Hello,

Our college robotics lab needs one mapping robot, with no repeats planned. It is a four-wheeled robot that carries a laptop from room to room and looks about with a webcam and an ultrasonic ranger on a pan and tilt head. Students must be able to see the works while it runs.

The laptop is ours: 288 mm wide, 238 deep (243 at its bowed front edge), 28 thick and just under 2 kg. It runs shut, on its own battery, and talks over USB and a nine-pin serial port. A wireless card, 54 mm wide, stands 27 mm out of its left side. We also have the webcam, the ranger and 7.2 V, 3 Ah battery packs, 135 x 45 x 23 mm. One pack should last an hour at an average of 20 W.

The robot works indoors in the dry, on hard floor and short carpet. It should do 0.5 m/s, turn on the spot and cross door strips 10 mm high. It has to pass under our benches, so please keep it within 500 mm wide, 400 long and 320 high. One person carries it upstairs: 7 kg at most. The head should look at least 80 degrees to each side, and from level to 30 degrees up.

We will be changing the electronics often. We want to reach them with the laptop in place, and the robot must stand safely on a level floor while it is open. The pack should come out without tools. One switch must stop every drive.

Money is tight, so think of this as a cheap machine made with ordinary bought parts. Our own workshop will build it. They are display and model makers, with no press brake and no budget for moulds, and one technician has the job.

Regards,
Robotics lab

## Design

## What the floor and the laptop ask for

I size everything at the 7 kg limit: 69 N, or 17 N a wheel.

- **Turning on the spot** scrubs all four tyres sideways. With friction 0.8 and a 135 mm wheelbase, the resistance is 0.8 x 69 x 0.135 / 2 = 3.7 N m. Over a 378 mm track that is 9.8 N a side, or 0.31 N m at each 126 mm wheel.
- **A 10 mm strip** puts 17 N on a 34 mm lever, so a climbing wheel needs 0.58 N m for a moment.
- **Speed:** 0.5 m/s is 76 rpm.

## Wheels around the laptop

| Choice | Taken | Alternative | Why it loses |
|---|---|---|---|
| Steering | Sides driven at different speeds | Steered front wheels | Cannot turn on the spot |
| Drive | Four gearmotors | One a side, with belts | Each would need 0.62 N m against 0.4 continuous |
| Laptop | Between the tyres | Above them | Adds about 25 mm, taking 315 of the 320 mm height |
| Tilt | Push rod to a hinged webcam | Webcam on the servo's horn | Coarser aim, and the servo's bush carries the head |

The laptop lies crosswise with about 14 mm to the tyres on each side, which makes the robot 440 wide. A short wheelbase eases turning. At 135 the tyres stand 9 mm apart, and the wireless card clears their treads by about 2 mm.

## Drive and wheel support

The gearmotors are 12 V types with 50:1 gearing, run from 7.2 V. They give 120 rpm unloaded, 0.4 N m continuous and 1.2 N m stalled. At the turning torque they still run at 120 x (1 - 0.31/1.2) = 89 rpm, or 0.59 m/s.

The shaft sits 7 mm off the gearbox's centre. I mount it low, which lifts the gearbox clear of the floor plate and leaves 37 mm under the robot. The gearbox then ends 4.5 mm below the lid, and that sets the box height of 56.

Each wheel hangs on its gearbox shaft, with no outer bearing. At the boss's end the bending is 17 x 35.5 + 14 x 63 = 1,490 N mm. On a 6 mm shaft that is 70 MPa, and about 75 at the flat, 3 mm further out. Doubled for the flat's notch it is 150 MPa, against about 200 that plain steel stands in endless turning. The gearbox boss passes through a 12.1 mm hole in the side wall, so the wall takes the wheel's weight there. The three screws clamp the gearbox against tilting and turning.

## A box you can see into

Folded aluminium would hide the works and needs a press brake. Clear acrylic, 5 mm thick, can be cut flat and cemented. The cemented sheets are milled, because solvent can craze a laser-cut edge. The lid is not cemented, so it is laser-cut.

| Piece | Material | Process |
|---|---|---|
| Floor, four walls | acrylic | milled |
| Carrier strip | acrylic | milled, drilled, tapped |
| Lid | acrylic | laser-cut, countersunk |
| Battery rest | acrylic | sawn from triangular bar |
| Hubs | aluminium 6061-T6 | turned, hexagon milled |
| Rims, webcam shell | PA12 | printed from powder |
| Ranger bracket | aluminium 6063-T6 | sawn from angle, drilled |
| Two circuit boards | FR4 | etched, soldered |
| Laptop and servo pads | foam tape | cut |

For four rims and one shell, printing needs no mould. The boards stand on 10 mm spacers in an 8 mm strip. Its threads take the spacers' 6 mm studs without piercing the floor.

## Opening it under a laptop

The lid hinges at the front wall and carries the laptop on three foam pads. The pads lie over the front and rear walls, so the weight goes straight down. They are 5 mm thick, which clears the laptop's feet.

I estimate that the lid balances at about 75 degrees. I let it go to 80, where its front overhang leans on a tongue of the floor. It then stays up without a stay, until something knocks it. About 2.7 kg of lid and laptop hangs 37 mm ahead of the front tyres' contact. About 2.8 kg of chassis sits 67 mm behind it. That is 100 against 188 kg mm, so the robot stays on its wheels.

Unlatched, the lid could swing open on the stairs: its weight, about 100 mm from the hinge, can pull at the rear wall with 2.7 x 9.81 x 100 / 191 = 14 N. The latch is a hook-and-loop strap 40 mm wide. It is stuck on top of the lid, hangs through a slot and grips a patch 26 mm high on the rear wall. At a cautious 0.05 MPa in shear that holds 40 x 26 x 0.05 = 52 N, yet it peels off by hand.

## A pack that lifts straight out

Between the carrier strip and the motors' tags there are 43 mm, and the pack is 45 wide. Flat, it would reach under the tags and could not be lifted straight out. On edge it would fit but need holding on both sides. Leaning at 45 degrees on a wedge it takes 38.6 mm. One strip of hook-and-loop tape holds it, and it lifts straight out.

## The sensor head

The pan servo stands on foam tape at the rear of the laptop. A disc horn carries the tilt servo on its side, and the webcam's hinge is glued to that servo. A 120 degree servo stroke moves the head from 34 degrees up to 7 down, which makes the aim nearly three times finer.

The head weighs about 60 g. Even with all of it 93 mm from the hinge, the moment is 0.055 N m. The rod's lever is about 42 mm, so it carries 1.3 N. On the 18.5 mm arm that is 0.024 N m, against 0.12 continuous.

The webcam's own back has no threads for a hinge, rod or ranger, so I print a new one with inserts.

## Power and leads

Stalled, the motors draw 4 x 5.5 x 7.2/12 = 13.2 A, and the servos bring this to about 15 A. A fresh pack's 8.4 V raises the draw to about 17 A. Two 10 A poles in parallel would not do, as they don't part together, and the last one breaks it all. The toggle switch therefore has a single pole rated 20 A at 12 V DC. With its tags it is 28 mm deep, and the pack ends 27 mm from the rear wall, so the switch sits on the other side of the boards, at the rear left. The switch feeds everything but the laptop and what plugs into it for power. Each side's pair of motors has a resettable fuse that holds 2.6 A. A 10 A slow fuse guards against shorts.

The servo, ranger and serial leads leave the box by a notch in the lid's left edge. A tie on the front wall keeps the lid's pull off the plugs. No two plugs on a board are alike.

## Building and servicing it

1. Cement the box, then bolt the hinges to the front wall.
2. Screw in the gearmotors, hubs and wheels.
3. Fit the switch, boards, fuse and pack.
4. Bolt on the lid, fit its latch, and stick down the laptop.
5. Build up the head, then tie the leads with the lid open.

A motor comes out through the box once its wheel, hub and screws are off and its leads unsoldered. On the right the pack makes way for it, and at the rear left the switch. The bracket's screw goes in before the ranger, which covers it.

## Check against the brief

| Target | Verdict |
|---|---|
| 500 x 400 x 320 mm | Met: 440 x about 321 x 290, with leads and at the worst tilt |
| 7 kg | Met by estimate: 5.5 to 6 kg; to be weighed |
| One hour at 20 W | Not shown: 21.6 Wh / 20 W = 1.08 h on paper, but at 2.8 A a pack gives less than its rating; to be timed. An aged pack will miss it, so one that gives under 20 Wh must be replaced |
| 0.5 m/s | Met: 0.59 m/s even at the turning torque |
| Turning on the spot | Met on hard floor: 0.31 of 0.4 N m; carpet to be tested |
| 10 mm strips | Torque is enough (0.58 of 1.2 N m); grip to be tested |
| Head's view | Met: 90 degrees each way, 7 down to 34 up |
| Access, standing open | Not met: stands by estimate on a level floor, but not safely without a stay; to be tested |
| Pack out without tools | Met with the lid at 80 degrees; to be checked at the stay's angle |
| One switch for all drives | Met: up to 17 A with all of them stalled, on a pole rated 20 A DC |
| Works visible | Met through the clear front and rear walls, 295 x 51 mm each; laptop and tyres hide much of the rest |
| Cheap | Not costed; parts and printing must be priced before release |
| Own workshop | No press brake or mould needed; the lab must say whether it can turn hubs, print PA12 and etch boards, or these are bought in |

Open, the robot could tip on a slope of about 7 degrees, or 6 with the pack out (estimates). A knock could shut the lid on someone's hands. It must get a locking stay that holds it short of its balance, at an angle still to be worked out; this may leave less room to lift the pack out.

These weak spots stay open:
- The wheels have no encoders, so position must come from the sensors. If trials show that they can't give it, the gearmotors need encoders.
- The gearbox bushes carry the wheels alone. The maker's permitted side load must be checked against 17 N down and 14 N sideways at the tyre; if it is too low, each wheel needs an outer bearing.
- The laptop is taped down over its own battery, and the tilt servo is glued on. Changing either means cutting it free. I must ask the lab whether that will do; if not, straps and screws replace them.
- The serial lead loops about 17 mm ahead of the lid, where a bump meets it first. It must get a guard or a right-angled plug.

The model that follows has neither the stay nor the serial lead's guard or right-angled plug yet. I hold back its release until it has both and is priced.

design.py (build123d, millimetres) builds the pieces and their assembly, and ends with product, the parts list, where each made piece names the folder of its shop programs. Its other words: bodies: what moves as one, the first standing still; joins: how the copies of a body hold; joints: a tree, each at 0 in the pose drawn; holds_by: the pair that keeps a setting, or hand, or load; stops: copies that meet at the end of a range; loops: pins that close a linkage; rolls: how it runs on the floor; cables: drawn only; order: each copy with the way it comes from, and how far; show: about six seconds of the product at work; along: threaded on before the wire is fixed; in_place: wound, tied or threaded where it sits; yearly: how many are made in a year; spec: the ratings, loads, sizes and flows of such a product; drives: what moves each axis; tools: tool points with their payload. Part 1 of 3:

FILE: design.py
"""A four-wheel skid-steer robot that carries a laptop, with a webcam and an ultrasonic ranger on a pan and tilt head. It drives toward +y."""
import math

from build123d import *


# Box and lid
SHEET = 5
BOX_W, BOX_L, BOX_H = 305, 188, 56
CLEARANCE = 37
FLOOR_TOP = CLEARANCE + SHEET
BOX_TOP = CLEARANCE + BOX_H
WALL_H = BOX_H - SHEET
INNER_W, INNER_L = BOX_W - 2 * SHEET, BOX_L - 2 * SHEET
LID_L, LID_R, LID_Y = 298, 50, 3
LID_TOP = BOX_TOP + SHEET
NOTCH_Y, NOTCH_W, NOTCH_DEPTH, NOTCH_R = 78, 20, 15, 3  # lets the harness out of the box
STRIP_W = 76
STRIP_T, STRIP_THREAD = 8, 3
STRIP_TOP = FLOOR_TOP + STRIP_T
M3_CLEAR = 3.4

# The lid's latch: a hook-and-loop strap that hangs through a slot and grips a patch on the rear wall
CLASP_W, CLASP_T, CLASP_L, CLASP_DROP = 40, 1, 30, 44  # the strap's last 8 mm are free, to pull on
CLASP_SLOT, PATCH_H, PATCH_Z = (44, 3), 26, 75
CLASP_Y = -BOX_L / 2 - 1.5 * CLASP_T

# Butt hinges
HINGE_L, HINGE_LEAF, HINGE_T, KNUCKLE, HINGE_PIN = 26, 13, 1, 3.5, 1.7
HINGE_HOLE_OUT, HINGE_HOLE_PITCH = 8.5, 16
HINGE_X = 111.5
HINGE_Y, HINGE_Z = BOX_L / 2 + KNUCKLE / 2, BOX_TOP - KNUCKLE / 2
HINGE_BOLT_XS = [side * HINGE_X + k * HINGE_HOLE_PITCH / 2 for side in (-1, 1) for k in (-1, 1)]
SUNK_HEAD = 6.72  # ISO 10642 M3
HEAD_RELIEF = 5.2  # countersink in the acrylic for the part of the head behind the leaf
LID_OPEN = 80  # just past the lid's balance, so that it stays up and the robot stays on its wheels
STOP_W, STOP_R = 76, 5  # the floor's tongue, which the lid's front overhang meets when it is open
STOP_Y = HINGE_Y + (HINGE_Z - FLOOR_TOP) / math.tan(math.radians(LID_OPEN)) + KNUCKLE / 2 / math.sin(math.radians(LID_OPEN))

# Wheels; x is measured outward from the robot's middle
TYRE_D, TYRE_W = 126, 62
TRACK, WHEELBASE = 378, 135
AXLE_Z = TYRE_D / 2
LUGS, LUG_H, LUG_ROOT, LUG_TOP = 20, 3, 9.5, 7.5
LUG_ROWS = [(-1.5, 63, 0), (7, 62.7, 7.5), (15, 61.9, 13), (22, 60.5, 16.5), (27, 58.6, 18.2), (31.2, 55, 19)]  # across, radius, degrees swept back
SIPES, SIPE_W, SIPE_DEPTH = (11, 21), 1.2, 1.6
TYRE_WALL = 2.2
BEAD_D, BEAD_W = 56, 5  # 2.2 inch bead seat
RIM_W, RIM_FLANGE_D, RIM_FLANGE_T, RIM_WALL = 56, 62, 2, 2
RIM_WEB, RIM_BOSS_D, RIM_RIBS, RIM_RIB_T = 4, 20, 6, 2
RIM_WINDOW_D, RIM_WINDOW_CIRCLE = 9, 36
HUB_D, HUB_X = 18, 154.5
HUB_L, HEX, HEX_L, HEX_BLANK = 30, 12, 7, 13.6  # 12 mm wheel hexagon
HUB_BORE_L, HUB_PILOT, HUB_PILOT_L = 16, 5.8, 17  # reamed for the 6 mm shaft
SET_SCREW_AT, HUB_THREAD, HUB_CHAMFER = 6, 4, 0.5
SOCKET, SOCKET_DEPTH = HEX + 0.4, 6
RIM_SEAT = HUB_X + HUB_L - TRACK / 2

# Gearmotors: 37 mm face with six M3 on a 31 mm circle, 6 mm D shaft
GEARBOX_D, GEARBOX_L, MOTOR_PLATE, CAN_D, CAN_L = 37, 18.5, 2.5, 35, 41
SHAFT_OFF, SHAFT_D = 7, 6
SHAFT_FLAT, SHAFT_L, FLAT_L = 5.5, 22, 13
BOSS_D, BOSS_H, BOSS_HOLE, MOTOR_RING = 12, 6, 12.1, 31  # the boss is the pilot, and bears the wheel's load
MOTOR_L = GEARBOX_L + MOTOR_PLATE + CAN_L
TAG_SPREAD, TAG_L = 12, 4.5
GEARBOX_HOLES = [(MOTOR_RING / 2 * math.cos(math.radians(a)), SHAFT_OFF + MOTOR_RING / 2 * math.sin(math.radians(a))) for a in range(90, 450, 60)]
MOTOR_SCREWS = GEARBOX_HOLES[::2]  # they may enter 3 deep
MOTOR_WASHER = (3.2, 9, 0.8)  # keeps the screw's 0.3 N m to 9 MPa on the acrylic

# Boards and power parts
BOARD_T, SPACER_L, BOARD_HOLE, PITCH = 1.6, 10, 3.2, 2.54
STANDOFF_THREAD = 6
BOARD_Z = STRIP_TOP + SPACER_L
BOARD_TOP = BOARD_Z + BOARD_T
LOGIC_W, LOGIC_L, LOGIC_Y, LOGIC_HOLES = 70, 50, 16, (62, 42)
DRIVER_W, DRIVER_L, DRIVER_Y, DRIVER_HOLES = 64, 58, -50, (55, 49)
BOARD_SCREWS = [(i * w / 2, y + k * l / 2) for y, (w, l) in ((LOGIC_Y, LOGIC_HOLES), (DRIVER_Y, DRIVER_HOLES)) for i in (-1, 1) for k in (-1, 1)]
# Keyed plugs, no two alike on a board
LOGIC_PLUGS = {"link": (-30, 10, 180, "SL", 4), "servos": (30, 4.5, 0, "SL", 6), "power": (30, -11.3, 0, "XH", 3),
               "serial": (12, 19.8, 90, "SL", 3), "ranger": (-17, 19.8, 90, "SL", 5)}  # x, y on the board, turn, series, ways
DRIVER_PLUGS = {"link": (-27.2, 2, 180, "SL", 4), "power": (28, -1, 0, "XH", 3)}
PLUG_SERIES = {"SL": (PITCH, 16.5), "XH": (2.5, 9.8)}  # Molex SL and JST XH: pitch, mated height
INLET_AT, OUTLET_AT, TERMINAL_PITCH = (-15, 23.5), (0, -24), 5
CAP_D, CAP_L, CAP_X, CAP_Y = 10, 25, 22, -83
CAP_PADS = [(29.5, -12), (29.5, -16.5)]  # plus and minus on the driver board
FUSE_X, FUSE_Y, FUSE_D, FUSE_L, FUSE_CAP = -7, 81, 6.3, 32, 6  # 6.3 x 32 cartridge
HOLDER_L, HOLDER_W, HOLDER_H, HOLDER_TAG, FUSE_UP = 42, 11, 6, 5, 13
SWITCH_X, SWITCH_Z, SWITCH_CASE, SWITCH_BUSH, SWITCH_D, SWITCH_HOLE = -56, 73, (18, 30, 20), 12, 12, 12.2  # bush M12 x 1; too deep to sit behind the pack
SWITCH_PIVOT, SWITCH_LEVER, SWITCH_THROW, SWITCH_TAGS = 10, 17, 25, (14, 8)  # the tags' pitch and length
SWITCH_WASHER, SWITCH_NUT = (12.2, 20, 0.8), (SWITCH_D, 17, 3)
PACK_W, PACK_L, PACK_H, PACK_Y, CELL_L = 45, 135, 23, 6, 43  # six sub-C cells
PACK_LEAN = 45  # on its right edge, so that it lifts straight out between the boards and the motors' tags
PACK_TAPE = (20, 60, 2)  # hook and loop
REST_H, REST_L = 20, 60  # the wedge that the pack leans on
LEAN_SIN, LEAN_COS = math.sin(math.radians(PACK_LEAN)), math.cos(math.radians(PACK_LEAN))
REST_W = REST_H * LEAN_COS / LEAN_SIN
PACK_Z = FLOOR_TOP + PACK_H / 2 + (PACK_W - PACK_H) / 2 * LEAN_SIN
PACK_X = STRIP_W / 2 + REST_W + (PACK_TAPE[2] + PACK_H / 2 - (PACK_Z - FLOOR_TOP) * LEAN_COS) / LEAN_SIN
POWER_PLUG, POWER_PLUG_X, POWER_PLUG_Y, POWER_PLUG_PITCH = (13.5, 42, 9.5), 2, 56, 6.2
ANCHOR_X, ANCHOR_Z, ANCHOR, ANCHOR_T = -45, 80, 19, 1  # takes the lid's pull off the harness's plugs

# Laptop
PAD_W, PAD_L, PAD_T, PAD_R = 68, 32, 5, 1
PADS = [(-78, -85), (78, -85), (46, 88)]
LAPTOP_W, LAPTOP_L, LAPTOP_H, LAPTOP_Y = 288, 238, 28, 17
LAPTOP_Z = LID_TOP + PAD_T
LAPTOP_TOP = LAPTOP_Z + LAPTOP_H
LAPTOP_FRONT = LAPTOP_Y + LAPTOP_L / 2
BASE_H, SEAM, SPINE_L, SPINE_R = 15, 0.5, 15, 5
TAB_X, TAB_W = 109.5, 27
LAPTOP_PACK_W, LAPTOP_PACK_L, NOSE_R = 230, 59, 6.5
SCREEN_BOW, BEVEL_W, BEVEL_R, BEVEL = 5, 3.5, 840, 11  # the screen's nose bows out; its bevel is narrowest in the middle
LATCH_W, LATCH_H, LATCH_SLANT, BADGE_D = 41, 7, 65, 36
FOOT_X, FOOT_YS, FOOT_D, FOOT_H = 130, (-91, 107), 9, 1.5
BASE_SCREWS = [(side * x, y) for side in (-1, 1) for x, y in ((131, -107), (135, -64))]
GAUGE_AT, PACK_CATCH_AT = (34, -66), (-43, -54)
COVER_AT, COVER_W, COVER_L = (-6, 27), 78, 66
SERIAL_X, VGA_X, PORT_Z = 46, -63, 8
D_SUB_PITCH, D_SUB_ROW = 2.77, 1.4
USB_Y = 105  # ahead of the tyre, so that the plug pulls out
CARD_W, CARD_T, CARD_IN, CARD_OUT, CARD_Y, CARD_Z = 54, 5, 86, 27, 0, 9  # PC card, type II

# Head
SERVO_L, SERVO_W, SERVO_H, SERVO_AXIS = 38, 19, 33, 9.5
EARS_L, EARS_Z, EARS_T, EAR_HOLES, EAR_HOLE = 50, 23.5, 2.5, (45, 9.6), 4
COLLAR_D, COLLAR_H, SPLINE_D, SPLINE_H, LEAD_Z, BOOT_L = 13, 1.2, 5.8, 3, 4, 5
SPLINE_TOP = SERVO_H + COLLAR_H + SPLINE_H
HORN_FLOOR, HORN_TOP, HORN_T, DISC_D = SPLINE_TOP + 1, SPLINE_TOP + 3.3, 2, 26
DISC_HOLES, DISC_HOLE_CIRCLE, HORN_HOLE = 6, 16, 1.4
ARM_L, ARM_DROOP = 18.5, 8
SERVO_PAD_W, SERVO_PAD_L, SERVO_PAD_T, SERVO_PAD_PITCH = 25, 16, 2, 24
PAN_Y, PAN_Z = -92, LAPTOP_TOP + SERVO_PAD_T
PAN_MID = PAN_Y + SERVO_L / 2 - SERVO_AXIS
TILT_X, TILT_Y = SERVO_L / 2 - SERVO_AXIS, -79
TILT_Z = PAN_Z + HORN_TOP + SERVO_W / 2
NOD_Y, NOD_Z = TILT_Y + HINGE_T - KNUCKLE / 2, TILT_Z + SERVO_W / 2 + 4
LOOK_UP = 20
BALL_D, BALL_OUT, STUD_L, SOCKET_L, SOCKET_THREAD, ROD_L = 4.8, 5.5, 5, 14, 8, 16

# Webcam and ranger, from the webcam's hinge: y along the line of sight, z up
CAM_ROWS = [(-27.5, 10, 27.5, 52.5, 2.6), (-26.5, 11.5, 25, 54.5, 2.6), (-23, 13, 20, 57, 2.8), (-19, 13.5, 14.5, 59, 2.9), (-14, 14, 9, 60, 2.9), (-9, 15.5, 5.5, 60.5, 2.6),
            (-5, 18.5, 3.5, 61, 2.3), (-1, 21.5, 3, 61, 2), (3, 22.5, 2.5, 61, 1.9), (6.5, 23, 2.5, 61, 1.9), (10, 23, 3, 60.5, 1.85)]  # y, half width, bottom, top, fullness
FACE_ROWS = [CAM_ROWS[-1], (11.5, 22.3, 3.7, 59.8, 1.85), (12.5, 20.5, 5.5, 58, 1.85)]
LENS_Z, LENS_D = 28.5, 18
CAM_WALL, CAM_FLOOR_Y, CAM_BOARD_Y = 1.5, -23, -2
CAM_BOSS_Y, CAM_BOSS_TOP, CAM_SPACER = 5.5, 61.5, 4
CAM_BOSS_D, TAIL_BOSS_D, FOOT_BOSS_H, FOOT_INSERT_IN = 8, 6.5, 9, 1  # bosses for the heat-set inserts
INSERT_OVER = 1  # an insert's hole is this much wider than its thread
WELL_X, WELL_Z, WELL_D, WELL_FLOOR = 9, 19, 4.8, -7  # of the two case screws
POST_D, POST_Y, POST_PILOT = 4.6, -5.5, 1.7  # the face's posts, which the case screws enter
TAIL_BALL = (0, -33.5, 29.5)
CAM_CABLE, CAM_CABLE_DOWN, CAM_CABLE_RIGHT = (0, -22, 19), 5, 35  # the cable leaves to the side away from the push rod
BRACKET_W, BRACKET_H, BRACKET_FOOT, BRACKET_T, BRACKET_Y = 48, 25, 10, 1.5, 0.5
BRACKET_Z = CAM_BOSS_TOP + CAM_SPACER
RANGER_W, RANGER_H, RANGER_UP, RANGER_GAP = 43, 20, 17, 3  # SRF04 board
RANGER_HOLES, SPARE_HOLE, RANGER_HOLE = [(-19, 22.5), (19, 9.5)], (-18, 5.5), 2.7
CAN_PITCH, CAN_UP, SONAR_D, SONAR_L = 21, 16, 16, 12
RANGER_PINS_UP, RANGER_PLUG_L = 26.4, 12
RANGER_PINS = (-2, 0, 1, 2)  # 0 V, trigger, echo, 5 V; the unused pin is clipped and its hole blanked, as a key
RANGER_Y = BRACKET_Y + BRACKET_T + RANGER_GAP
TIE_BUNDLE, TIE_W, SLEEVE_L, WRAP_L = 9, 2.5, 18, 10

UP = (Align.CENTER, Align.CENTER, Align.MIN)
DOWN = (Align.CENTER, Align.CENTER, Align.MAX)
CUT = Mode.SUBTRACT


# ---------------------------------------------------------------- box and lid

def make_floor():
    with BuildPart() as floor:
        with BuildSketch():
            Rectangle(BOX_W, BOX_L)
            Rectangle(STOP_W, STOP_Y, align=(Align.CENTER, Align.MIN))
        extrude(amount=SHEET)
        fillet(floor.edges().filter_by(Axis.Z).filter_by_position(Axis.X, -STOP_W, STOP_W), STOP_R)
    return floor.part


WALL_AXLE = AXLE_Z - FLOOR_TOP
SIDE_BOSS_HOLES = [(end * WHEELBASE / 2, WALL_AXLE) for end in (-1, 1)]
SIDE_SCREW_HOLES = [(x + dx, y + dy) for x, y in SIDE_BOSS_HOLES for dx, dy in MOTOR_SCREWS]
FRONT_HOLES = [(x, HINGE_Z - HINGE_HOLE_OUT - FLOOR_TOP) for x in HINGE_BOLT_XS]
REAR_HOLE = (SWITCH_X, SWITCH_Z - FLOOR_TOP)
LID_HOLES = [(x, HINGE_Y + HINGE_HOLE_OUT - LID_Y) for x in HINGE_BOLT_XS]
STRIP_HOLES = [*BOARD_SCREWS, (FUSE_X, FUSE_Y)]


def make_side_wall():
    with BuildPart() as wall:
        with BuildSketch():
            Rectangle(BOX_L, WALL_H, align=(Align.CENTER, Align.MIN))
        extrude(amount=SHEET)
        with Locations(*SIDE_BOSS_HOLES):
            Hole(BOSS_HOLE / 2)
        with Locations(*SIDE_SCREW_HOLES):
            Hole(M3_CLEAR / 2)
    return wall.part


def make_front_wall():
    with BuildPart() as wall:
        with BuildSketch():
            Rectangle(INNER_W, WALL_H, align=(Align.CENTER, Align.MIN))
        extrude(amount=SHEET)
        with Locations(*[(x, y, SHEET) for x, y in FRONT_HOLES]):
            CounterSinkHole(M3_CLEAR / 2, HEAD_RELIEF / 2, counter_sink_angle=90)
    return wall.part


def make_rear_wall():
    with BuildPart() as wall:
        with BuildSketch():
            Rectangle(INNER_W, WALL_H, align=(Align.CENTER, Align.MIN))
        extrude(amount=SHEET)
        with Locations(REAR_HOLE):
            Hole(SWITCH_HOLE / 2)
    return wall.part


STRIP_L = INNER_L - 2  # cast sheet varies by 0.4 in thickness


def make_carrier_strip():
    with BuildPart() as strip:
        with BuildSketch():
            Rectangle(STRIP_W, STRIP_L)
        extrude(amount=STRIP_T)
        with Locations(*STRIP_HOLES):
            Hole(STRIP_THREAD / 2)  # tapped M3
    return strip.part


def make_lid():
    with BuildPart() as lid:
        with BuildSketch():
            RectangleRounded(BOX_W, LID_L, LID_R)
            with Locations((-BOX_W / 2, NOTCH_Y - LID_Y)):
                RectangleRounded(2 * NOTCH_DEPTH, NOTCH_W, NOTCH_R, mode=CUT)
            with Locations((0, CLASP_Y - LID_Y)):
                SlotOverall(*CLASP_SLOT, mode=CUT)  # for the latch strap
        extrude(amount=SHEET)
        with Locations(*[Location((x, y, 0), (180, 0, 0)) for x, y in LID_HOLES]):
            CounterSinkHole(M3_CLEAR / 2, HEAD_RELIEF / 2, counter_sink_angle=90)
    return lid.part


def tape_pad(width, length, thickness):
    with BuildPart() as pad:
        with BuildSketch():
            RectangleRounded(width, length, PAD_R)
        extrude(amount=thickness)
    return pad.part


def make_laptop_pad():
    return tape_pad(PAD_W, PAD_L, PAD_T)


def make_servo_pad():
    return tape_pad(SERVO_PAD_W, SERVO_PAD_L, SERVO_PAD_T)


def make_latch_patch():
    return tape_pad(CLASP_W, PATCH_H, CLASP_T)


def make_latch_strap():
    """Its stuck end lies on z = 0, the lid's top; the rest hangs down through the slot."""
    with BuildPart() as strap:
        Box(CLASP_W, CLASP_T, CLASP_DROP, align=DOWN)
        with Locations((0, CLASP_T / 2, 0)):
            Box(CLASP_W, CLASP_L, CLASP_T, align=(Align.CENTER, Align.MAX, Align.MIN))
    return strap.part


def hinge_leaf(side, knuckles):
    """The pin lies along x through the origin; the leaf's back is at z = -KNUCKLE / 2."""
    step, root = HINGE_L / 3, KNUCKLE / 2 + 0.2
    with BuildPart() as leaf:
        with Locations((0, side * (HINGE_LEAF + root) / 2, -KNUCKLE / 2)):
            Box(HINGE_L, HINGE_LEAF - root, HINGE_T, align=UP)
        fillet(leaf.edges().filter_by(Axis.Z).group_by(Axis.Y)[-1 if side > 0 else 0], 1)
        for k in knuckles:
            wide = step - (0 if k else 0.3)
            with Locations((k * step, side * root / 2, -KNUCKLE / 2)):
                Box(wide, root, HINGE_T, align=UP)
            with Locations((k * step, 0, 0)):
                Cylinder(KNUCKLE / 2, wide, rotation=(0, 90, 0))
        with Locations(*[(k * HINGE_HOLE_PITCH / 2, side * HINGE_HOLE_OUT, HINGE_T - KNUCKLE / 2) for k in (-1, 1)]):
            CounterSinkHole(M3_CLEAR / 2, SUNK_HEAD / 2, counter_sink_angle=90)
    return leaf.part


def make_hinge_fixed_leaf():
    with BuildPart() as leaf:
        add(hinge_leaf(-1, (-1, 1)))
        Cylinder(HINGE_PIN / 2, HINGE_L, rotation=(0, 90, 0))
    return leaf.part


def make_hinge_moving_leaf():
    with BuildPart() as leaf:
        add(hinge_leaf(1, (0,)))
        Cylinder(HINGE_PIN / 2 + 0.03, HINGE_L, rotation=(0, 90, 0), mode=CUT)
    return leaf.part


# ---------------------------------------------------------------- wheel drives; z is the axle, y is up

def make_gearbox():
    with BuildPart() as box:
        with Locations((0, SHAFT_OFF, 0)):
            Cylinder(GEARBOX_D / 2, GEARBOX_L, align=DOWN)
        chamfer(box.edges().filter_by(GeomType.CIRCLE), 0.4)
        Cylinder(BOSS_D / 2, BOSS_H, align=UP)
        chamfer(box.edges().group_by(Axis.Z)[-1], 0.5)
        Cylinder(SHAFT_D / 2 + 0.03, 2 * BOSS_H, mode=CUT)
        with Locations(*GEARBOX_HOLES):
            Cylinder(3 / 2, 4, align=DOWN, mode=CUT)
    return box.part


def make_motor_can():
    with BuildPart() as can:
        with Locations((0, SHAFT_OFF, -GEARBOX_L - MOTOR_PLATE)):
            Cylinder(CAN_D / 2, CAN_L, align=DOWN)
            chamfer(can.edges().filter_by(GeomType.CIRCLE), 0.8)
            Cylinder(GEARBOX_D / 2, MOTOR_PLATE, align=UP)
            with PolarLocations(GEARBOX_D / 2 + 0.6, 4, 45):
                Cylinder(1.5, MOTOR_PLATE, align=UP, mode=CUT)  # notches in the plate's rim
        with Locations((0, SHAFT_OFF, -GEARBOX_L - MOTOR_PLATE - 5)):
            with PolarLocations(CAN_D / 2 + 2, 2, 45):
                Sphere(2.6, mode=CUT)  # dimples that hold the magnets
        with Locations((0, SHAFT_OFF, -MOTOR_L)):
            Cylinder(CAN_D / 2 - 1.8, 0.6, align=UP, mode=CUT)  # brush cap, staked into the can
            with PolarLocations(CAN_D / 2, 4, 45):
                Box(4, 3, 1.5, align=UP, mode=CUT)
        with Locations((0, SHAFT_OFF, 0.6 - MOTOR_L)):
            Cone(3.8, 5, 3, align=DOWN)  # rear bearing
            with GridLocations(2 * TAG_SPREAD, 0, 2, 1):
                Cylinder(2.5, 1.2, align=DOWN)
                Box(0.5, 3, TAG_L + 0.6, align=DOWN)  # solder tags
            with GridLocations(0, 22, 1, 2):
                Cylinder(2, 1.2, align=DOWN)  # cap screws
    return can.part


def make_motor_shaft():
    with BuildPart() as shaft:
        with Locations((0, 0, 0.1 - BOSS_H)):
            Cylinder(SHAFT_D / 2 - 0.005, SHAFT_L + BOSS_H - 0.1, align=UP)
        chamfer(shaft.edges().group_by(Axis.Z)[-1], 0.4)
        with Locations((0, SHAFT_FLAT, SHAFT_L - FLAT_L)):
            Box(SHAFT_D, SHAFT_D, FLAT_L, align=UP, mode=CUT)
    return shaft.part


def make_hub():
    cone = (HUB_PILOT - HUB_THREAD) / 2 / math.tan(math.radians(59))
    c, shoulder = HUB_CHAMFER, HUB_L - HEX_L
    with BuildPart() as hub:
        with BuildSketch(Plane.XZ):
            Polygon((SHAFT_D / 2 + c, 0), (HUB_D / 2 - c, 0), (HUB_D / 2, c), (HUB_D / 2, shoulder - c), (HUB_D / 2 - c, shoulder), (HEX_BLANK / 2, shoulder),
                    (HEX_BLANK / 2, HUB_L - 2 * c), (HEX_BLANK / 2 - 2 * c, HUB_L), (HUB_THREAD / 2, HUB_L), (HUB_THREAD / 2, HUB_PILOT_L + cone),
                    (HUB_PILOT / 2, HUB_PILOT_L), (HUB_PILOT / 2, HUB_BORE_L), (SHAFT_D / 2, HUB_BORE_L), (SHAFT_D / 2, c), align=None)
        revolve(axis=Axis.Z)
        with BuildSketch(Plane.XY.offset(shoulder)):
            Circle(HUB_D / 2)
            RegularPolygon(HEX / 2, 6, major_radius=False, mode=CUT)
        extrude(amount=HEX_L, mode=CUT)
        with Locations(Location((0, 0, SET_SCREW_AT), (-90, 0, 0))):
            Cylinder(HUB_THREAD / 2, HUB_D / 2, align=UP, mode=CUT)
    return hub.part


def make_rim():
    half, seat, bore = RIM_W / 2, BEAD_D / 2, BEAD_D / 2 - RIM_WALL
    mouth, face = RIM_SEAT - SOCKET_DEPTH, RIM_SEAT + RIM_WEB
    with BuildPart() as rim:
        with BuildSketch(Plane.XZ):
            Polygon((bore + 1, -half), (RIM_FLANGE_D / 2, -half), (RIM_FLANGE_D / 2, RIM_FLANGE_T - half), (seat, RIM_FLANGE_T - half),
                    (seat, half - RIM_FLANGE_T), (RIM_FLANGE_D / 2, half - RIM_FLANGE_T), (RIM_FLANGE_D / 2, half), (bore + 1, half), (bore, half - 1),
                    (bore, face + 12), (RIM_BOSS_D / 2, face), (0, face), (0, mouth), (RIM_BOSS_D / 2, mouth), (RIM_BOSS_D / 2, face - 3),
                    (bore, face + 9), (bore, 1 - half), align=None)
        revolve(axis=Axis.Z)
        for k in range(RIM_RIBS):
            with BuildSketch(Plane.XZ.rotated((0, 0, k * 360 / RIM_RIBS))):
                Polygon((RIM_BOSS_D / 2 - 1, mouth), (RIM_BOSS_D / 2 + 2, mouth), (bore - 2, 3 - half), (bore + 0.5, 3 - half), (bore + 0.5, face + 10),
                        (RIM_BOSS_D / 2 - 1, face - 2), align=None)
            extrude(amount=RIM_RIB_T / 2, both=True)
        with PolarLocations(RIM_WINDOW_CIRCLE / 2, RIM_RIBS, 180 / RIM_RIBS):
            Hole(RIM_WINDOW_D / 2)
        with BuildSketch(Plane.XY.offset(mouth)):
            RegularPolygon(SOCKET / 2, 6, major_radius=False)
        extrude(amount=SOCKET_DEPTH, mode=CUT)
        with Locations((0, 0, mouth)):
            Cone(SOCKET / 2 + 1.2, SOCKET / 2 - 0.3, 1.5, align=UP, mode=CUT)  # lead-in
        Hole(4.5 / 2)
    return rim.part


def tyre_section(inset):
    """The whole carcass, from one flange of the rim over the crown to the other, drawn inset from its outside."""
    half, crown = TYRE_W / 2 - inset, TYRE_D / 2 - LUG_H - inset
    bead = RIM_W / 2 - RIM_FLANGE_T - (BEAD_W if inset else 0)
    lip = RIM_FLANGE_D / 2 + 0.3 + inset
    with BuildSketch(Plane.XZ) as section:
        with BuildLine():
            Polyline((BEAD_D / 2, 0), (BEAD_D / 2, bead), (lip, bead), (lip + 1, half - 2.5))
            Spline((lip + 1, half - 2.5), (39, half - 0.6), (46, half), (crown - 7.3, half - 1.6), (crown - 2.6, half - 8.5), (crown - 1.1, half / 2), (crown, 0),
                   tangents=((1, 0.4), (0, -1)))
            Line((crown, 0), (BEAD_D / 2, 0))
        make_face()
        mirror(about=Plane.XZ)
    return section.sketch


def tyre_lug(side):
    with BuildPart() as lug:
        for across, top, swept in LUG_ROWS:
            root = top - LUG_H - 1 - 4 * max(0, across / (TYRE_W / 2)) ** 6
            crest, foot = (math.degrees(w / 2 / top) for w in (LUG_TOP, LUG_ROOT))
            at = lambda r, a: (r * math.cos(math.radians(swept + a)), r * math.sin(math.radians(swept + a)))
            with BuildSketch(Plane.XY.offset(side * across)):
                with BuildLine():
                    Polyline(at(top, -crest), at(root, -foot), at(root, foot), at(top, crest))
                    ThreePointArc(at(top, crest), at(top, 0), at(top, -crest))
                make_face()
        loft()
        for across, (_, top, _) in zip(SIPES, LUG_ROWS[2:]):
            with BuildSketch(Plane.XY.offset(side * across)):
                Circle(TYRE_D)
                Circle(top + 0.3 - SIPE_DEPTH, mode=CUT)
            extrude(amount=SIPE_W / 2, both=True, mode=CUT)
    return lug.part


def make_tyre():
    lugs = {side: tyre_lug(side) for side in (-1, 1)}
    with BuildPart() as tyre:
        revolve(tyre_section(0), axis=Axis.Z)
        for side, lug in lugs.items():
            with PolarLocations(0, LUGS, 0 if side > 0 else 180 / LUGS):
                add(lug)
        revolve(tyre_section(TYRE_WALL), axis=Axis.Z, mode=CUT)
    return tyre.part


def make_tyre_foam():
    with BuildPart() as foam:
        revolve(tyre_section(TYRE_WALL + 0.02), axis=Axis.Z)
    return foam.part


# ---------------------------------------------------------------- boards and power

def bare_board(width, length, holes):
    with BuildPart() as board:
        with BuildSketch():
            Rectangle(width, length)
        extrude(amount=BOARD_T)
        with GridLocations(*holes, 2, 2):
            Hole(BOARD_HOLE / 2)
    return board.part


def make_logic_board():
    return bare_board(LOGIC_W, LOGIC_L, LOGIC_HOLES)


def make_driver_board():
    return bare_board(DRIVER_W, DRIVER_L, DRIVER_HOLES)


def make_header_plug(ways):
    """A shrouded Molex SL header with its crimp housing latched in; the latch at +x is its key."""
    pitch, high = PLUG_SERIES["SL"]
    with BuildPart() as plug:
        Box(5.1, ways * pitch + 2.5, 12, align=UP)
        with Locations((0, 0, 12)):
            Box(pitch + 0.4, ways * pitch + 0.4, 3, align=DOWN, mode=CUT)
        Box(pitch, ways * pitch, high, align=UP)
        with Locations((3.3, 0, 6)):
            Box(1.5, 7.5, 6, align=UP)  # the latch's window
        with Locations((2.3, 0, 12)):
            Box(2.2, 5, 3.5, align=UP)  # the latch's thumb tab
        with Locations((0, 0, high)):
            with GridLocations(0, pitch, 1, ways):
                Box(1.7, 1.7, 2, align=DOWN, mode=CUT)
    return plug.part


def make_power_plug():
    """A three-way JST XH header with its housing pushed in; two ribs in the slots of its -x wall key and lock it."""
    pitch, high = PLUG_SERIES["XH"]
    with BuildPart() as plug:
        with Locations((0.525, 0, 0)):
            Box(5.75, 2 * pitch + 4.9, 7, align=UP)
            Box(4.1, 2 * pitch + 3.2, high, align=UP)
        with Locations((-2.35, 0, 7)):
            with GridLocations(0, 2 * pitch, 1, 2):
                Box(0.8, 1.5, 4, align=DOWN, mode=CUT)
        with Locations((0, 0, high)):
            with GridLocations(0, pitch, 1, 3):
                Box(2, 1.9, 2, align=DOWN, mode=CUT)
    return plug.part


def make_bulk_capacitor():
    with BuildPart() as cap:
        Cylinder(CAP_D / 2, CAP_L)
        fillet(cap.edges().filter_by(GeomType.CIRCLE), 0.6)
        with Locations((0, 0, CAP_L / 2 - 2.5)):
            Torus(CAP_D / 2 + 0.4, 0.8, mode=CUT)
        with Locations((0, 0, CAP_L / 2)):
            with GridLocations(5, 0, 2, 1):
                Cylinder(0.3, 2, align=UP)
    return cap.part


def make_fuse_holder():
    with BuildPart() as base:
        Box(HOLDER_L, HOLDER_W, HOLDER_H, align=UP)
        chamfer(base.edges().filter_by(Axis.Z), 0.8)
        with Locations((0, 0, HOLDER_H)):
            Hole(3.2 / 2)
    return base.part


def make_fuse_clip():
    r, t = FUSE_D / 2, 0.5
    with BuildPart() as clip:
        with BuildSketch(Plane.YZ):
            with Locations((0, HOLDER_H)):
                Rectangle(FUSE_D - 1, FUSE_UP - HOLDER_H, align=(Align.CENTER, Align.MIN))
            with Locations((0, FUSE_UP)):
                Circle(r + t)
                Circle(r, mode=CUT)
            with Locations((0, HOLDER_H + t)):
                Rectangle(FUSE_D - 1 - 2 * t, 2 * FUSE_UP, align=(Align.CENTER, Align.MIN), mode=CUT)
        extrude(amount=FUSE_CAP / 2, both=True)
        with Locations((0, 0, HOLDER_H)):
            Box(HOLDER_L / 2 + HOLDER_TAG - (FUSE_L - FUSE_CAP) / 2, 4, t, align=(Align.MIN, Align.CENTER, Align.MIN))  # solder tag
    return clip.part


def make_fuse_glass():
    with BuildPart() as glass:
        Cylinder(FUSE_D / 2 - 0.3, FUSE_L - 2 * FUSE_CAP)
    return glass.part


def make_fuse_cap():
    with BuildPart() as cap:
        Cylinder(FUSE_D / 2, FUSE_CAP)
        chamfer(cap.edges().filter_by(GeomType.CIRCLE), 0.2)
    return cap.part


def make_switch_case():
    with BuildPart() as case:
        with Locations((0, 0, -1)):
            Box(SWITCH_CASE[0], SWITCH_CASE[1], SWITCH_CASE[2] - 1, align=DOWN)
        fillet(case.edges().filter_by(Axis.Z), 1)
        with Locations((0, 0, -SWITCH_CASE[2])):
            with GridLocations(0, SWITCH_TAGS[0], 1, 2):
                Box(6.3, 0.8, SWITCH_TAGS[1], align=DOWN)
    return case.part


def make_switch_bush():
    with BuildPart() as bush:
        Box(SWITCH_CASE[0], SWITCH_CASE[1], 1, align=DOWN)
        Cylinder(SWITCH_D / 2, SWITCH_BUSH, align=UP)
        chamfer(bush.edges().group_by(Axis.Z)[-1], 0.4)
        with Locations((0, 0, SWITCH_PIVOT - 2.3)):
            Cylinder(2.2, SWITCH_BUSH, align=UP, mode=CUT)
    return bush.part


def make_switch_lever():
    with BuildPart() as lever:
        Sphere(2.15)
        Cone(1.1, 1.9, SWITCH_LEVER, align=UP)
        with Locations((0, 0, SWITCH_LEVER)):
            Sphere(1.9)
    return lever.part


def make_battery():
    """Two rows of three cells in a shrunk sleeve; its middle is the origin."""
    with BuildPart() as pack:
        with BuildSketch(Plane.XZ):
            SlotOverall(PACK_W, PACK_H)
        extrude(amount=PACK_L / 2, both=True)
        fillet(pack.faces().filter_by(Axis.Y).edges(), 3)
        for y in (-1.5 * CELL_L + 2, -CELL_L / 2, CELL_L / 2, 1.5 * CELL_L - 2):  # the sleeve's creases at the cells' ends
            with BuildSketch(Plane.XZ.offset(y)):
                SlotOverall(PACK_W + 1, PACK_H + 1)
                SlotOverall(PACK_W - 0.6, PACK_H - 0.6, mode=CUT)
            extrude(amount=0.6, both=True, mode=CUT)
    return pack.part


def make_battery_rest():
    with BuildPart() as rest:
        with BuildSketch(Plane.XZ):
            Polygon((0, 0), (REST_W, 0), (0, REST_H), align=None)
        extrude(amount=REST_L / 2, both=True)
    return rest.part


def make_battery_tape():
    return tape_pad(*PACK_TAPE)


def make_battery_plug():
    """Plug and socket, latched together."""
    w, l, h = POWER_PLUG
    with BuildPart() as plug:
        Box(w, l, h, align=UP)
        chamfer(plug.edges().filter_by(Axis.Y), 1)
        with Locations((0, 0, h)):
            Box(4, 18, 2, align=UP)  # latch
        with Locations(*[Location((i * POWER_PLUG_PITCH / 2, k * l / 2, h / 2), (90, 0, 0)) for i in (-1, 1) for k in (-1, 1)]):
            Cylinder(2, 6, mode=CUT)
    return plug.part


# ---------------------------------------------------------------- laptop; its underside's middle is the origin

def laptop_plan(taper, bow=0):
    w, l = LAPTOP_W / 2, LAPTOP_L / 2
    nose = [(-w + taper, -l), (w - taper, -l)]
    with BuildSketch() as plan:
        with BuildLine():
            Polyline(nose[1], (w, 36 - l), (w, l), (-w, l), (-w, 36 - l), nose[0])
            if bow:
                SagittaArc(*nose, -bow)
            else:
                Line(*nose)
        make_face()
        fillet(plan.vertices().group_by(Axis.Y)[1], 150)
        fillet(plan.vertices().group_by(Axis.Y)[0] + plan.vertices().group_by(Axis.Y)[-1], 3)
    return plan.sketch


def screw_head(d):
    """What is cut from a face at z = 0 to show a sunk pan head with its cross."""
    with BuildPart() as recess:
        Cylinder(d / 2 + 0.3, 0.9, align=DOWN)
        with Locations((0, 0, -0.3)):
            Cylinder(d / 2, 1, align=DOWN, mode=CUT)
        with PolarLocations(0, 2, angular_range=180):
            Box(0.6 * d, d / 7, 0.8, align=DOWN)
    return recess.part


def laptop_side_view():
    """Keyboard half with the spine that carries the screen's hinges."""
    l = LAPTOP_L / 2
    with BuildSketch(Plane.YZ) as view:
        Polygon((1 - l, 0), (l, 0), (l, LAPTOP_H), (l - SPINE_L, LAPTOP_H), (l - SPINE_L, BASE_H), (1 - l, BASE_H), align=None)
        corner = lambda y, z: view.vertices().sort_by_distance((y, z, 0))[0]
        fillet(corner(-l, 0), NOSE_R)
        fillet(corner(-l, BASE_H), 3)
        fillet(corner(l, LAPTOP_H), SPINE_R)
        fillet(corner(l, 0), 2)
    return view.sketch


def d_shell():
    with BuildSketch() as outline:
        Trapezoid(18, 9, 80)
        fillet(outline.vertices(), 2)
    return outline.sketch


SCREEN_PINS = [Location((side * TAB_X, (LAPTOP_L - SPINE_L) / 2, LAPTOP_H - 6), (0, 90, 0)) for side in (-1, 1)]
GRIP = 0.03  # of the sockets' springs


def make_laptop_base():
    l, screw = LAPTOP_L / 2, screw_head(4.5)
    with BuildPart() as base:
        extrude(laptop_plan(4), amount=LAPTOP_H)
        extrude(laptop_side_view(), amount=LAPTOP_W, both=True, mode=Mode.INTERSECT)
        with Locations((0, -l, 0)):
            Box(LAPTOP_PACK_W + 2 * SEAM, 2 * LAPTOP_PACK_L, 2 * LAPTOP_H, mode=CUT)  # battery bay
        with Locations((-TAB_X, l, BASE_H), (TAB_X, l, BASE_H)):
            Box(TAB_W + 2 * SEAM, 2 * SPINE_L + 2, LAPTOP_H, align=UP, mode=CUT)
        with Locations(*SCREEN_PINS):
            Cylinder(2.5, TAB_W + 12, mode=CUT)
        with Locations((0, l - SPINE_L / 2, LAPTOP_H)):
            with GridLocations(11, 0, 3, 1):
                Box(1.6, 9, 2, mode=CUT)  # status lamps
        with Locations((-127, -l, 5), (127, -l, 5)):
            Box(14, 8, 3.5, mode=CUT)  # speakers
        with Locations((0, l, PORT_Z)):
            for x, w, h, depth in ((79, 14, 7, 8), (SERIAL_X, 32, 13, 1), (-8, 62, 8, 5), (VGA_X, 32, 13, 4), (-97, 11, 9, 10), (-115, 14, 10, 10)):
                with Locations((x, 0, 0)):
                    Box(w, 2 * depth, h, mode=CUT)  # ports
        with Locations((VGA_X, l - 8, PORT_Z)):
            Box(34, 8, 9, mode=CUT)
        with BuildSketch(Plane((SERIAL_X, l - 1, PORT_Z), (1, 0, 0), (0, 1, 0))):
            offset(d_shell(), -GRIP / 2)
        extrude(amount=-5.5, mode=CUT)
        with Locations((-LAPTOP_W / 2, CARD_Y - LAPTOP_Y, CARD_Z + CARD_T / 2)):
            Box(2 * CARD_IN, CARD_W - GRIP, CARD_T + 0.2, mode=CUT)  # card slot
        with Locations((-LAPTOP_W / 2, USB_Y, PORT_Z)):
            Box(2 * 9, 12.1, 4.5 - GRIP, mode=CUT)  # USB-A socket
        with Locations((-30, l, BASE_H + 1)):
            Box(32, 1, 4, mode=CUT)  # shutter of the docking socket
        with Locations(*[(side * FOOT_X, y, 0) for side in (-1, 1) for y in FOOT_YS]):
            Cylinder(FOOT_D / 2 + 1.5, 0.5, align=DOWN)
            Cone(FOOT_D / 4, FOOT_D / 2, FOOT_H, align=DOWN)  # feet in their rings
        with Locations(*[Location((x, y, 0), (180, 0, 0)) for x, y in BASE_SCREWS]):
            add(screw, mode=CUT)
        with BuildSketch():
            with Locations(COVER_AT):
                RectangleRounded(COVER_W, COVER_L, 2)
                RectangleRounded(COVER_W - 2 * SEAM, COVER_L - 2 * SEAM, 2 - SEAM, mode=CUT)  # memory cover
            with Locations(PACK_CATCH_AT):
                RectangleRounded(30, 8, 2)
                with Locations((-8, 0)):
                    RectangleRounded(11, 6, 1, mode=CUT)  # the battery's catch
            with Locations((-10, -40)):
                with GridLocations(33, 0, 2, 1):
                    Rectangle(13, 3)  # docking hooks' slots
            with Locations((-6, -31)):
                with GridLocations(130, 2.4, 2, 2):
                    Rectangle(42, 1)  # vents
        extrude(amount=0.8, mode=CUT)
    return base.part


def make_laptop_battery():
    with BuildPart() as pack:
        with Locations((0, -LAPTOP_L / 2, 0)):
            Box(LAPTOP_PACK_W, 2 * LAPTOP_PACK_L, 2 * LAPTOP_H)
        extrude(laptop_side_view(), amount=LAPTOP_W, both=True, mode=Mode.INTERSECT)
        with BuildSketch():
            with Locations(GAUGE_AT):
                SlotOverall(42, 8)  # charge gauge: five lamps and a button
                with Locations((-5, 0)):
                    with GridLocations(5.5, 0, 5, 1):
                        Circle(1, mode=CUT)
                with Locations((15, 0)):
                    Circle(2.5, mode=CUT)
            with Locations((0, -77)):
                with GridLocations(0, 2.5, 1, 3):
                    Rectangle(112, 1)  # finger grip
        extrude(amount=0.6, mode=CUT)
    return pack.part


NOSE_Y, LATCH_Z = -LAPTOP_L / 2 - SCREEN_BOW, BASE_H + SEAM + 2.5 + LATCH_H / 2


def latch_outline(gap):
    """Seen from the nose, wider at the top."""
    with BuildSketch(Plane.XZ.offset(-NOSE_Y - 4)) as outline:
        with Locations((0, LATCH_Z)):
            Trapezoid(LATCH_W + 2 * gap, LATCH_H + 2 * gap, LATCH_SLANT, rotation=180)
        fillet(outline.vertices(), 1)
    return outline.sketch


def make_laptop_screen():
    l, low, centre = LAPTOP_L / 2, BASE_H + SEAM, NOSE_Y + BEVEL_W + BEVEL_R
    with BuildPart() as screen:
        extrude(laptop_plan(2, SCREEN_BOW), amount=LAPTOP_H)
        fillet(screen.faces().sort_by(Axis.Z)[-1].edges(), 2.5)
        Box(2 * LAPTOP_W, 2 * LAPTOP_L, low, align=UP, mode=CUT)
        with BuildSketch(Plane.YZ):
            with Locations((centre - BEVEL_R, LAPTOP_H)):
                Polygon((0, 0), (0, 1), (-20, 1), (-20, -20 * math.tan(math.radians(BEVEL))), align=None)
        revolve(axis=Axis((0, centre, 0), (0, 0, 1)), mode=CUT)
        with BuildSketch():
            with Locations((0, l)):
                Rectangle(2 * LAPTOP_W, 2 * (SPINE_L + 2 * SEAM))
            with Locations((-TAB_X, l), (TAB_X, l)):
                Rectangle(TAB_W, 4 * SPINE_L, mode=CUT)
        extrude(amount=LAPTOP_H, mode=CUT)
        with Locations((-TAB_X, l - SPINE_L / 2, BASE_H), (TAB_X, l - SPINE_L / 2, BASE_H)):
            Box(TAB_W, SPINE_L - 2, 2 * SEAM, align=UP)  # hinge feet
        with Locations(*SCREEN_PINS):
            Cylinder(2.5, TAB_W + 12)
        with Locations((-130, 12 - l, BASE_H), (130, 12 - l, BASE_H)):
            Cylinder(3, 2 * SEAM, align=UP)  # bumpers
        with Locations((0, NOSE_Y + 5, LATCH_Z)):
            Box(LATCH_W + 6, 2, LATCH_H - 3, mode=CUT)  # the latch's guide
        extrude(latch_outline(0.4), amount=5, mode=CUT)
        with Locations((0, -3, LAPTOP_H)):
            Cylinder(BADGE_D / 2 + 0.3, 0.6, align=DOWN, mode=CUT)
    return screen.part


def make_laptop_latch():
    with BuildPart() as latch:
        with BuildSketch(Plane.XY.offset(LATCH_Z)):
            with Locations((0, NOSE_Y + 4)):
                Polygon((-LATCH_W / 2, 0), (-LATCH_W / 2, -2), (0, -2), (1, -4.5), (LATCH_W / 2, -2), (LATCH_W / 2, 0), align=None)
        extrude(amount=LATCH_H, both=True)
        extrude(latch_outline(0), amount=5, mode=Mode.INTERSECT)
        with Locations((0, NOSE_Y + 5, LATCH_Z)):
            Box(LATCH_W + 6, 2, LATCH_H - 3)
    return latch.part


def make_laptop_badge():
    with BuildPart() as badge:
        with Locations((0, -3, LAPTOP_H - 0.6)):
            Cylinder(BADGE_D / 2, 1, align=UP)
        chamfer(badge.edges().group_by(Axis.Z)[-1], 0.3)
    return badge.part


def d_sub(shell):
    """Nine-pin size D-sub: flange 31 x 12.5, jack screws 25 apart; it seats on z = 0."""
    with BuildPart() as plug:
        with BuildSketch():
            RectangleRounded(31, 12.5, 1)
        extrude(amount=1)
        extrude(d_shell(), amount=shell)
        with BuildSketch():
            with GridLocations(25, 0, 2, 1):
                RegularPolygon(2.4, 6, major_radius=False)
        extrude(amount=4)
    return plug.part


def make_laptop_video_port():
    with BuildPart() as port:
        add(d_sub(5))
        Box(34, 9, 8, align=DOWN)  # its body
        with Locations((0, 0, 5)):
            with GridLocations(2.3, 2, 5, 3):
                Hole(0.5, 3)
        with Locations((0, 0, 4)):
            with GridLocations(25, 0, 2, 1):
                Hole(1.2, 3)
    return port.part


def make_serial_plug():
    with BuildPart() as plug:
        add(d_sub(8))
        extrude(d_shell(), amount=-5)
        with Locations(*[(D_SUB_PITCH * (k - (n - 1) / 2), y, 8) for n, y in ((5, -D_SUB_ROW), (4, D_SUB_ROW)) for k in range(n)]):
            Cylinder(0.8, 3, align=UP)  # solder cups
    return plug.part


def make_usb_plug():  # right-angled USB-A
    with BuildPart() as plug:
        with Locations((-10, -8, 0)):
            Box(10, 26, 8, align=(Align.MIN, Align.MIN, Align.CENTER))
        fillet(plug.edges().filter_by(Axis.Z), 2)
        Box(8.5, 12, 4.5, align=(Align.MIN, Align.CENTER, Align.CENTER))
    return plug.part


def make_wireless_card():
    with BuildPart() as card:
        with Locations((-CARD_OUT, 0, 0)):
            Box(CARD_OUT - 4, CARD_W, CARD_T + 2, align=(Align.MIN, Align.CENTER, Align.MIN))  # aerial
        chamfer(card.faces().sort_by(Axis.Z)[-1].edges(), 1)
        with Locations((-13, -7, CARD_T + 2)):
            with GridLocations(0, 8, 1, 2):
                Hole(1, 0.5)  # lamps
        with Locations((-5, 0, 0)):
            Box(CARD_IN + 5, CARD_W, CARD_T, align=(Align.MIN, Align.CENTER, Align.MIN))
    return card.part


# ---------------------------------------------------------------- servos; the output is z, the bottom z = 0, the lead leaves at +x

SERVO_MID = SERVO_AXIS - SERVO_L / 2
EAR_SPOTS = [(SERVO_MID + i * EAR_HOLES[0] / 2, k * EAR_HOLES[1] / 2) for i in (-1, 1) for k in (-1, 1)]


def make_servo_case():
    top_screw, bottom_screw = screw_head(2.6), screw_head(2.8)
    with BuildPart() as case:
        with Locations((SERVO_MID, 0, 0)):
            Box(SERVO_L, SERVO_W, SERVO_H, align=UP)
        fillet(case.edges().filter_by(Axis.Z), 1.2)
        chamfer(case.faces().sort_by(Axis.Z)[-1].edges(), 0.6)
        for z in (LEAD_Z + 2, EARS_Z - 2):  # seams of the three-part case
            with BuildSketch(Plane.XY.offset(z)):
                with Locations((SERVO_MID, 0)):
                    Rectangle(SERVO_L + 1, SERVO_W + 1)
                    RectangleRounded(SERVO_L - 0.5, SERVO_W - 0.5, 1, mode=CUT)
            extrude(amount=0.3, mode=CUT)
        with BuildSketch(Plane.XY.offset(EARS_Z)):
            with Locations((SERVO_MID, 0)):
                RectangleRounded(EARS_L + 2, SERVO_W - 1, 1.5)
            with Locations(*EAR_SPOTS):
                Circle(EAR_HOLE / 2, mode=CUT)
            with Locations(*[(x + math.copysign(2.5, x), y) for x, y in EAR_SPOTS]):
                Rectangle(3, 2.4, mode=CUT)
        extrude(amount=EARS_T)
        with BuildSketch(Plane.XZ):
            with Locations((SERVO_MID, EARS_Z + EARS_T)):
                Trapezoid(EARS_L, 2.5, 24, align=(Align.CENTER, Align.MIN))  # ribs on the ears
        extrude(amount=0.6, both=True)
        with Locations((0, 0, SERVO_H)):
            Cylinder(COLLAR_D / 2, COLLAR_H, align=UP)
            with Locations((-9, 0, 0)):
                Cylinder(4.5, COLLAR_H / 2, align=UP)
        with Locations((0, 0, SERVO_H + COLLAR_H)):
            Hole(SPLINE_D / 2 + 0.04, 6)
        with Locations(Location((SERVO_MID, 0, 0), (180, 0, 0))):
            with GridLocations(SERVO_L - 5, SERVO_W - 5, 2, 2):
                add(bottom_screw, mode=CUT)
        with Locations((-11.5, 6.3, SERVO_H), (6.3, -6.3, SERVO_H)):
            add(top_screw, mode=CUT)
        with Locations((SERVO_AXIS - SERVO_L + 6, 0, SERVO_H)):
            Box(8.5, 15, 0.3, align=DOWN, mode=CUT)  # the label's recess
        for x, w, h in ((SERVO_AXIS - 0.5, 6.5, 3.4), (SERVO_AXIS + BOOT_L, 4.6, 2.2)):
            with BuildSketch(Plane.YZ.offset(x)):
                with Locations((0, LEAD_Z)):
                    SlotOverall(w, h)
        loft()  # the lead's boot
    return case.part


def make_servo_output():
    with BuildPart() as output:
        with Locations((0, 0, SPLINE_TOP)):
            Cylinder(SPLINE_D / 2, SPLINE_H + 5.9, align=DOWN)
            with PolarLocations(SPLINE_D / 2, 23):
                Box(0.5, 0.35, SPLINE_H - 0.2, align=DOWN, mode=CUT)
            Hole(2.5 / 2, 6)
    return output.part


def horn_hub():
    with BuildPart() as hub:
        with Locations((0, 0, HORN_TOP)):
            Cylinder(4.5, HORN_TOP - SPLINE_TOP + SPLINE_H - 0.5, align=DOWN)
            CounterBoreHole(2.7 / 2, 5.6 / 2, HORN_TOP - HORN_FLOOR)
        with Locations((0, 0, SPLINE_TOP)):
            Cylinder(SPLINE_D / 2, SPLINE_H, align=DOWN, mode=CUT)
        with Locations((0, 0, SPLINE_TOP)):
            with PolarLocations(SPLINE_D / 2, 23):
                Box(0.44, 0.31, SPLINE_H - 0.5, align=DOWN)
    return hub.part


def make_disc_horn():
    with BuildPart() as horn:
        with BuildSketch(Plane.XY.offset(HORN_TOP)):
            Circle(DISC_D / 2)
            Circle(4, mode=CUT)
            with PolarLocations(DISC_HOLE_CIRCLE / 2, DISC_HOLES):
                Circle(HORN_HOLE / 2, mode=CUT)
        extrude(amount=-HORN_T)
        add(horn_hub())
    return horn.part

def make_arm_horn():
    with BuildPart() as horn:
        with BuildSketch(Plane.XY.offset(HORN_TOP)):
            Circle(6.5)
            with Locations((-ARM_L, 0)):
                Circle(3.2)
            Polygon((0, 6), (-ARM_L, 3.2), (-ARM_L, -3.2), (0, -6), align=None)
            Circle(4, mode=CUT)
            with Locations((-ARM_L, 0)):
                Circle(2.1 / 2, mode=CUT)
            with Locations((-ARM_L + 5, 0), (-ARM_L + 8, 0)):
                Circle(HORN_HOLE / 2, mode=CUT)
        extrude(amount=-HORN_T)
        add(horn_hub())
    return horn.part


def make_servo_grommet():
    with BuildPart() as grommet:
        Cylinder(3.4, EARS_T + 3)
        Cylinder(4, EARS_T, mode=CUT)
        Cylinder(EAR_HOLE / 2, EARS_T)
        Hole(2.7 / 2)
    return grommet.part


def make_servo_eyelet():
    with BuildPart() as eyelet:
        Cylinder(3 / 2, EARS_T + 3)
        with Locations((0, 0, EARS_T / 2 + 1.5)):
            Cylinder(2.7, 0.4, align=UP)
        Hole(1.2)
    return eyelet.part


def make_ball_stud():
    """The hexagon seats on z = 0, the M2 thread points down."""
    with BuildPart() as stud:
        Cylinder(1, STUD_L, align=DOWN)
        with BuildSketch():
            RegularPolygon(2, 6, major_radius=False)
        extrude(amount=1)
        Cylinder(0.9, BALL_OUT, align=UP)
        with Locations((0, 0, BALL_OUT)):
            Sphere(BALL_D / 2)
    return stud.part


def make_ball_socket():
    """The ball is at the origin, the mouth faces -z, the shank lies along x."""
    with BuildPart() as socket:
        Sphere(3.5)
        with BuildSketch(Plane.XY):
            Polygon((1, 0), (SOCKET_L, 0), (SOCKET_L, 2.1), (SOCKET_L - 1, 2.6), (6, 2.6), (1, 1.9), align=None)
        revolve(axis=Axis.X)
        with Locations((0, 0, -1)):
            Cone(4.2, 2.1, 3, align=DOWN, mode=CUT)
        with Locations((0, 0, -1.6)):
            Box(8, 8, 4, align=DOWN, mode=CUT)
        Sphere(BALL_D / 2 + 0.03, mode=CUT)
        with Locations(Location((SOCKET_L, 0, 0), (0, 90, 0))):
            Hole(1.6 / 2, SOCKET_THREAD)  # the rod cuts its own thread
    return socket.part


# ---------------------------------------------------------------- webcam and ranger

def egg(rows, wall=0):
    """A smooth solid through egg-shaped sections across y."""
    with BuildPart() as body:
        for y, half, low, high, full in rows:
            shape = lambda v: math.copysign(abs(v) ** (2 / full), v)
            points = [((half - wall) * shape(math.sin(t)), (low + high) / 2 - ((high - low) / 2 - wall) * shape(math.cos(t))) for t in (k * math.pi / 8 for k in range(16))]
            with BuildSketch(Plane.XZ.offset(-y)):
                with BuildLine():
                    Spline(*points, periodic=True)
                make_face()
        loft()
    return body.part


LEVEL = Rot(-LOOK_UP, 0, 0)  # level in the robot, seen from the raised webcam
FACE_Y = FACE_ROWS[-1][0]
TAIL_SEAT = Pos(TAIL_BALL) * LEVEL * Rot(90, 0, 0) * Pos(0, 0, -BALL_OUT)

CROWN_SEAT = Pos(0, CAM_BOSS_Y, CAM_BOSS_TOP)
FOOT_SEATS = [LEVEL * Location((k * HINGE_HOLE_PITCH / 2, -HINGE_HOLE_OUT, KNUCKLE / 2), (180, 0, 0)) for k in (-1, 1)]  # on the hinge's moving leaf
WELLS = [Location((side * WELL_X, WELL_FLOOR, WELL_Z), (90, 0, 0)) for side in (-1, 1)]
CABLE_EXIT = Pos(CAM_CABLE) * Rot(0, 0, CAM_CABLE_RIGHT) * Rot(90 + CAM_CABLE_DOWN, 0, 0)


def make_webcam_shell():
    """Takes the place of the bought camera's own back, in its shape, and has the bosses for hinge, ball stud and ranger that this lacks."""
    inside = [(y, half, low + (1 if y < -10 else 0), high, full) for y, half, low, high, full in CAM_ROWS]  # the sloping belly keeps its wall
    post_end = WELL_FLOOR - POST_Y
    with BuildPart() as hollow:
        add(egg(inside, CAM_WALL))
        split(bisect_by=Plane.XZ.offset(-CAM_FLOOR_Y), keep=Keep.BOTTOM)
        with Locations(*[well * Pos(0, 0, post_end - 1) for well in WELLS]):
            Cylinder(WELL_D / 2 + CAM_WALL, 25, align=UP, mode=CUT)
    with BuildPart() as shell:
        add(egg(CAM_ROWS))
        add(hollow.part, mode=CUT)
        with BuildSketch(Plane(LEVEL * Pos(0, -HINGE_HOLE_OUT, KNUCKLE / 2))):
            SlotCenterToCenter(HINGE_HOLE_PITCH, CAM_BOSS_D)
        extrude(amount=FOOT_BOSS_H)
        with Locations(LEVEL * Pos(0, 0, KNUCKLE / 2)):
            Box(40, 60, 10, align=DOWN, mode=CUT)
        with Locations(*FOOT_SEATS):
            CounterSinkHole((3 + INSERT_OVER) / 2, HEAD_RELIEF / 2, 6.5, 90)
        with Locations(CROWN_SEAT):
            Cylinder(CAM_BOSS_D / 2, 10, align=DOWN)
            Hole((3 + INSERT_OVER) / 2, 8)
        with Locations(TAIL_SEAT):
            Cylinder(TAIL_BOSS_D / 2, STUD_L + 2, align=DOWN)
            Hole((2 + INSERT_OVER) / 2, STUD_L + 1)
        with Locations(CABLE_EXIT):
            Cylinder(3.5, 9)  # the cable's collar
            Cylinder(2.1, 14, mode=CUT)
        with Locations(*WELLS):
            Cylinder(WELL_D / 2, 25, align=UP, mode=CUT)
            Cylinder(2.6 / 2, 5, align=DOWN, mode=CUT)
        with Locations(*[well * Pos(0, 0, post_end) for well in WELLS]):
            Cylinder(POST_D / 2 + 0.2, 2, align=DOWN, mode=CUT)  # pilots for the face's posts
    return shell.part


def make_webcam_face():
    with BuildPart() as face:
        add(egg(FACE_ROWS))
        with BuildSketch(Plane.XY.offset(LENS_Z)):
            with BuildLine():
                Polyline((15, FACE_Y - 0.1), (0, FACE_Y - 0.1), (0, FACE_Y + 4.5), (10.5, FACE_Y + 4.5), (10.5, FACE_Y + 3.5), (11.5, FACE_Y + 3.5))
                RadiusArc((11.5, FACE_Y + 3.5), (15, FACE_Y - 0.1), -5)
            make_face()
        revolve(axis=Axis((0, 0, LENS_Z), (0, 1, 0)))
        with Locations(Location((0, FACE_Y, LENS_Z), (-90, 0, 0))):
            Hole(LENS_D / 2)
        with Locations(Location((0, FACE_Y - 0.6, LENS_Z - 15), (-90, 0, 0))):
            Cylinder(2, 5, align=UP, mode=CUT)  # the lamp's window
        with Locations(*[well * Pos(0, 0, WELL_FLOOR - POST_Y) for well in WELLS]):
            Cylinder(POST_D / 2, FACE_ROWS[0][0] - POST_Y, align=DOWN)
            Hole(POST_PILOT / 2, 10)
    return face.part


def make_webcam_lens():
    """Focusing ring on the M12 lens barrel and its holder."""
    with BuildPart() as lens:
        with Locations(Location((0, CAM_BOARD_Y, LENS_Z), (-90, 0, 0))):
            Box(14, 14, 4, align=UP)
            Cylinder(6, FACE_Y - CAM_BOARD_Y, align=UP)
        with Locations(Location((0, FACE_Y + 6.5, LENS_Z), (-90, 0, 0))):
            Cylinder(LENS_D / 2, 9, align=DOWN)
            Cone(2, LENS_D / 2 - 1.5, 5, align=DOWN, mode=CUT)
            with PolarLocations(LENS_D / 2, 4):
                Cylinder(0.9, 2, align=DOWN)
    return lens.part


def make_webcam_board():
    with BuildPart() as board:
        with BuildSketch(Plane.XZ.offset(-CAM_BOARD_Y)):
            with Locations((0, LENS_Z + 6.5)):
                RectangleRounded(24, 27, 5)
        extrude(amount=1.2)
        with Locations((0, CAM_BOARD_Y - 2, LENS_Z + 8)):
            Box(10, 1.6, 10)  # USB bridge chip
    return board.part


BRACKET_SCREW_Y = CAM_BOSS_Y - BRACKET_Y


def make_ranger_bracket():
    with BuildPart() as bracket:
        with BuildSketch(Plane.YZ):
            Rectangle(BRACKET_FOOT, BRACKET_T, align=Align.MIN)
            Rectangle(BRACKET_T, BRACKET_H, align=Align.MIN)
        extrude(amount=BRACKET_W / 2, both=True)
        with Locations((0, BRACKET_SCREW_Y, BRACKET_T)):
            Hole(M3_CLEAR / 2, BRACKET_T)
        with Locations(*[Location((x, 0, z), (90, 0, 0)) for x, z in (*RANGER_HOLES, SPARE_HOLE)]):
            Hole(RANGER_HOLE / 2, BRACKET_T)
    return bracket.part


def make_ranger_board():
    """Its back lies on y = 0; heights are from the bracket's foot."""
    with BuildPart() as board:
        with BuildSketch(Plane.XZ):
            with Locations((0, RANGER_UP)):
                Rectangle(RANGER_W, RANGER_H)
            with Locations(*RANGER_HOLES):
                Circle(RANGER_HOLE / 2, mode=CUT)
        extrude(amount=-BOARD_T)
        with Locations((-10, -0.75, RANGER_UP), (0, -0.75, RANGER_UP), (10, -0.75, RANGER_UP)):
            Box(5, 1.5, 9)  # chips
    return board.part
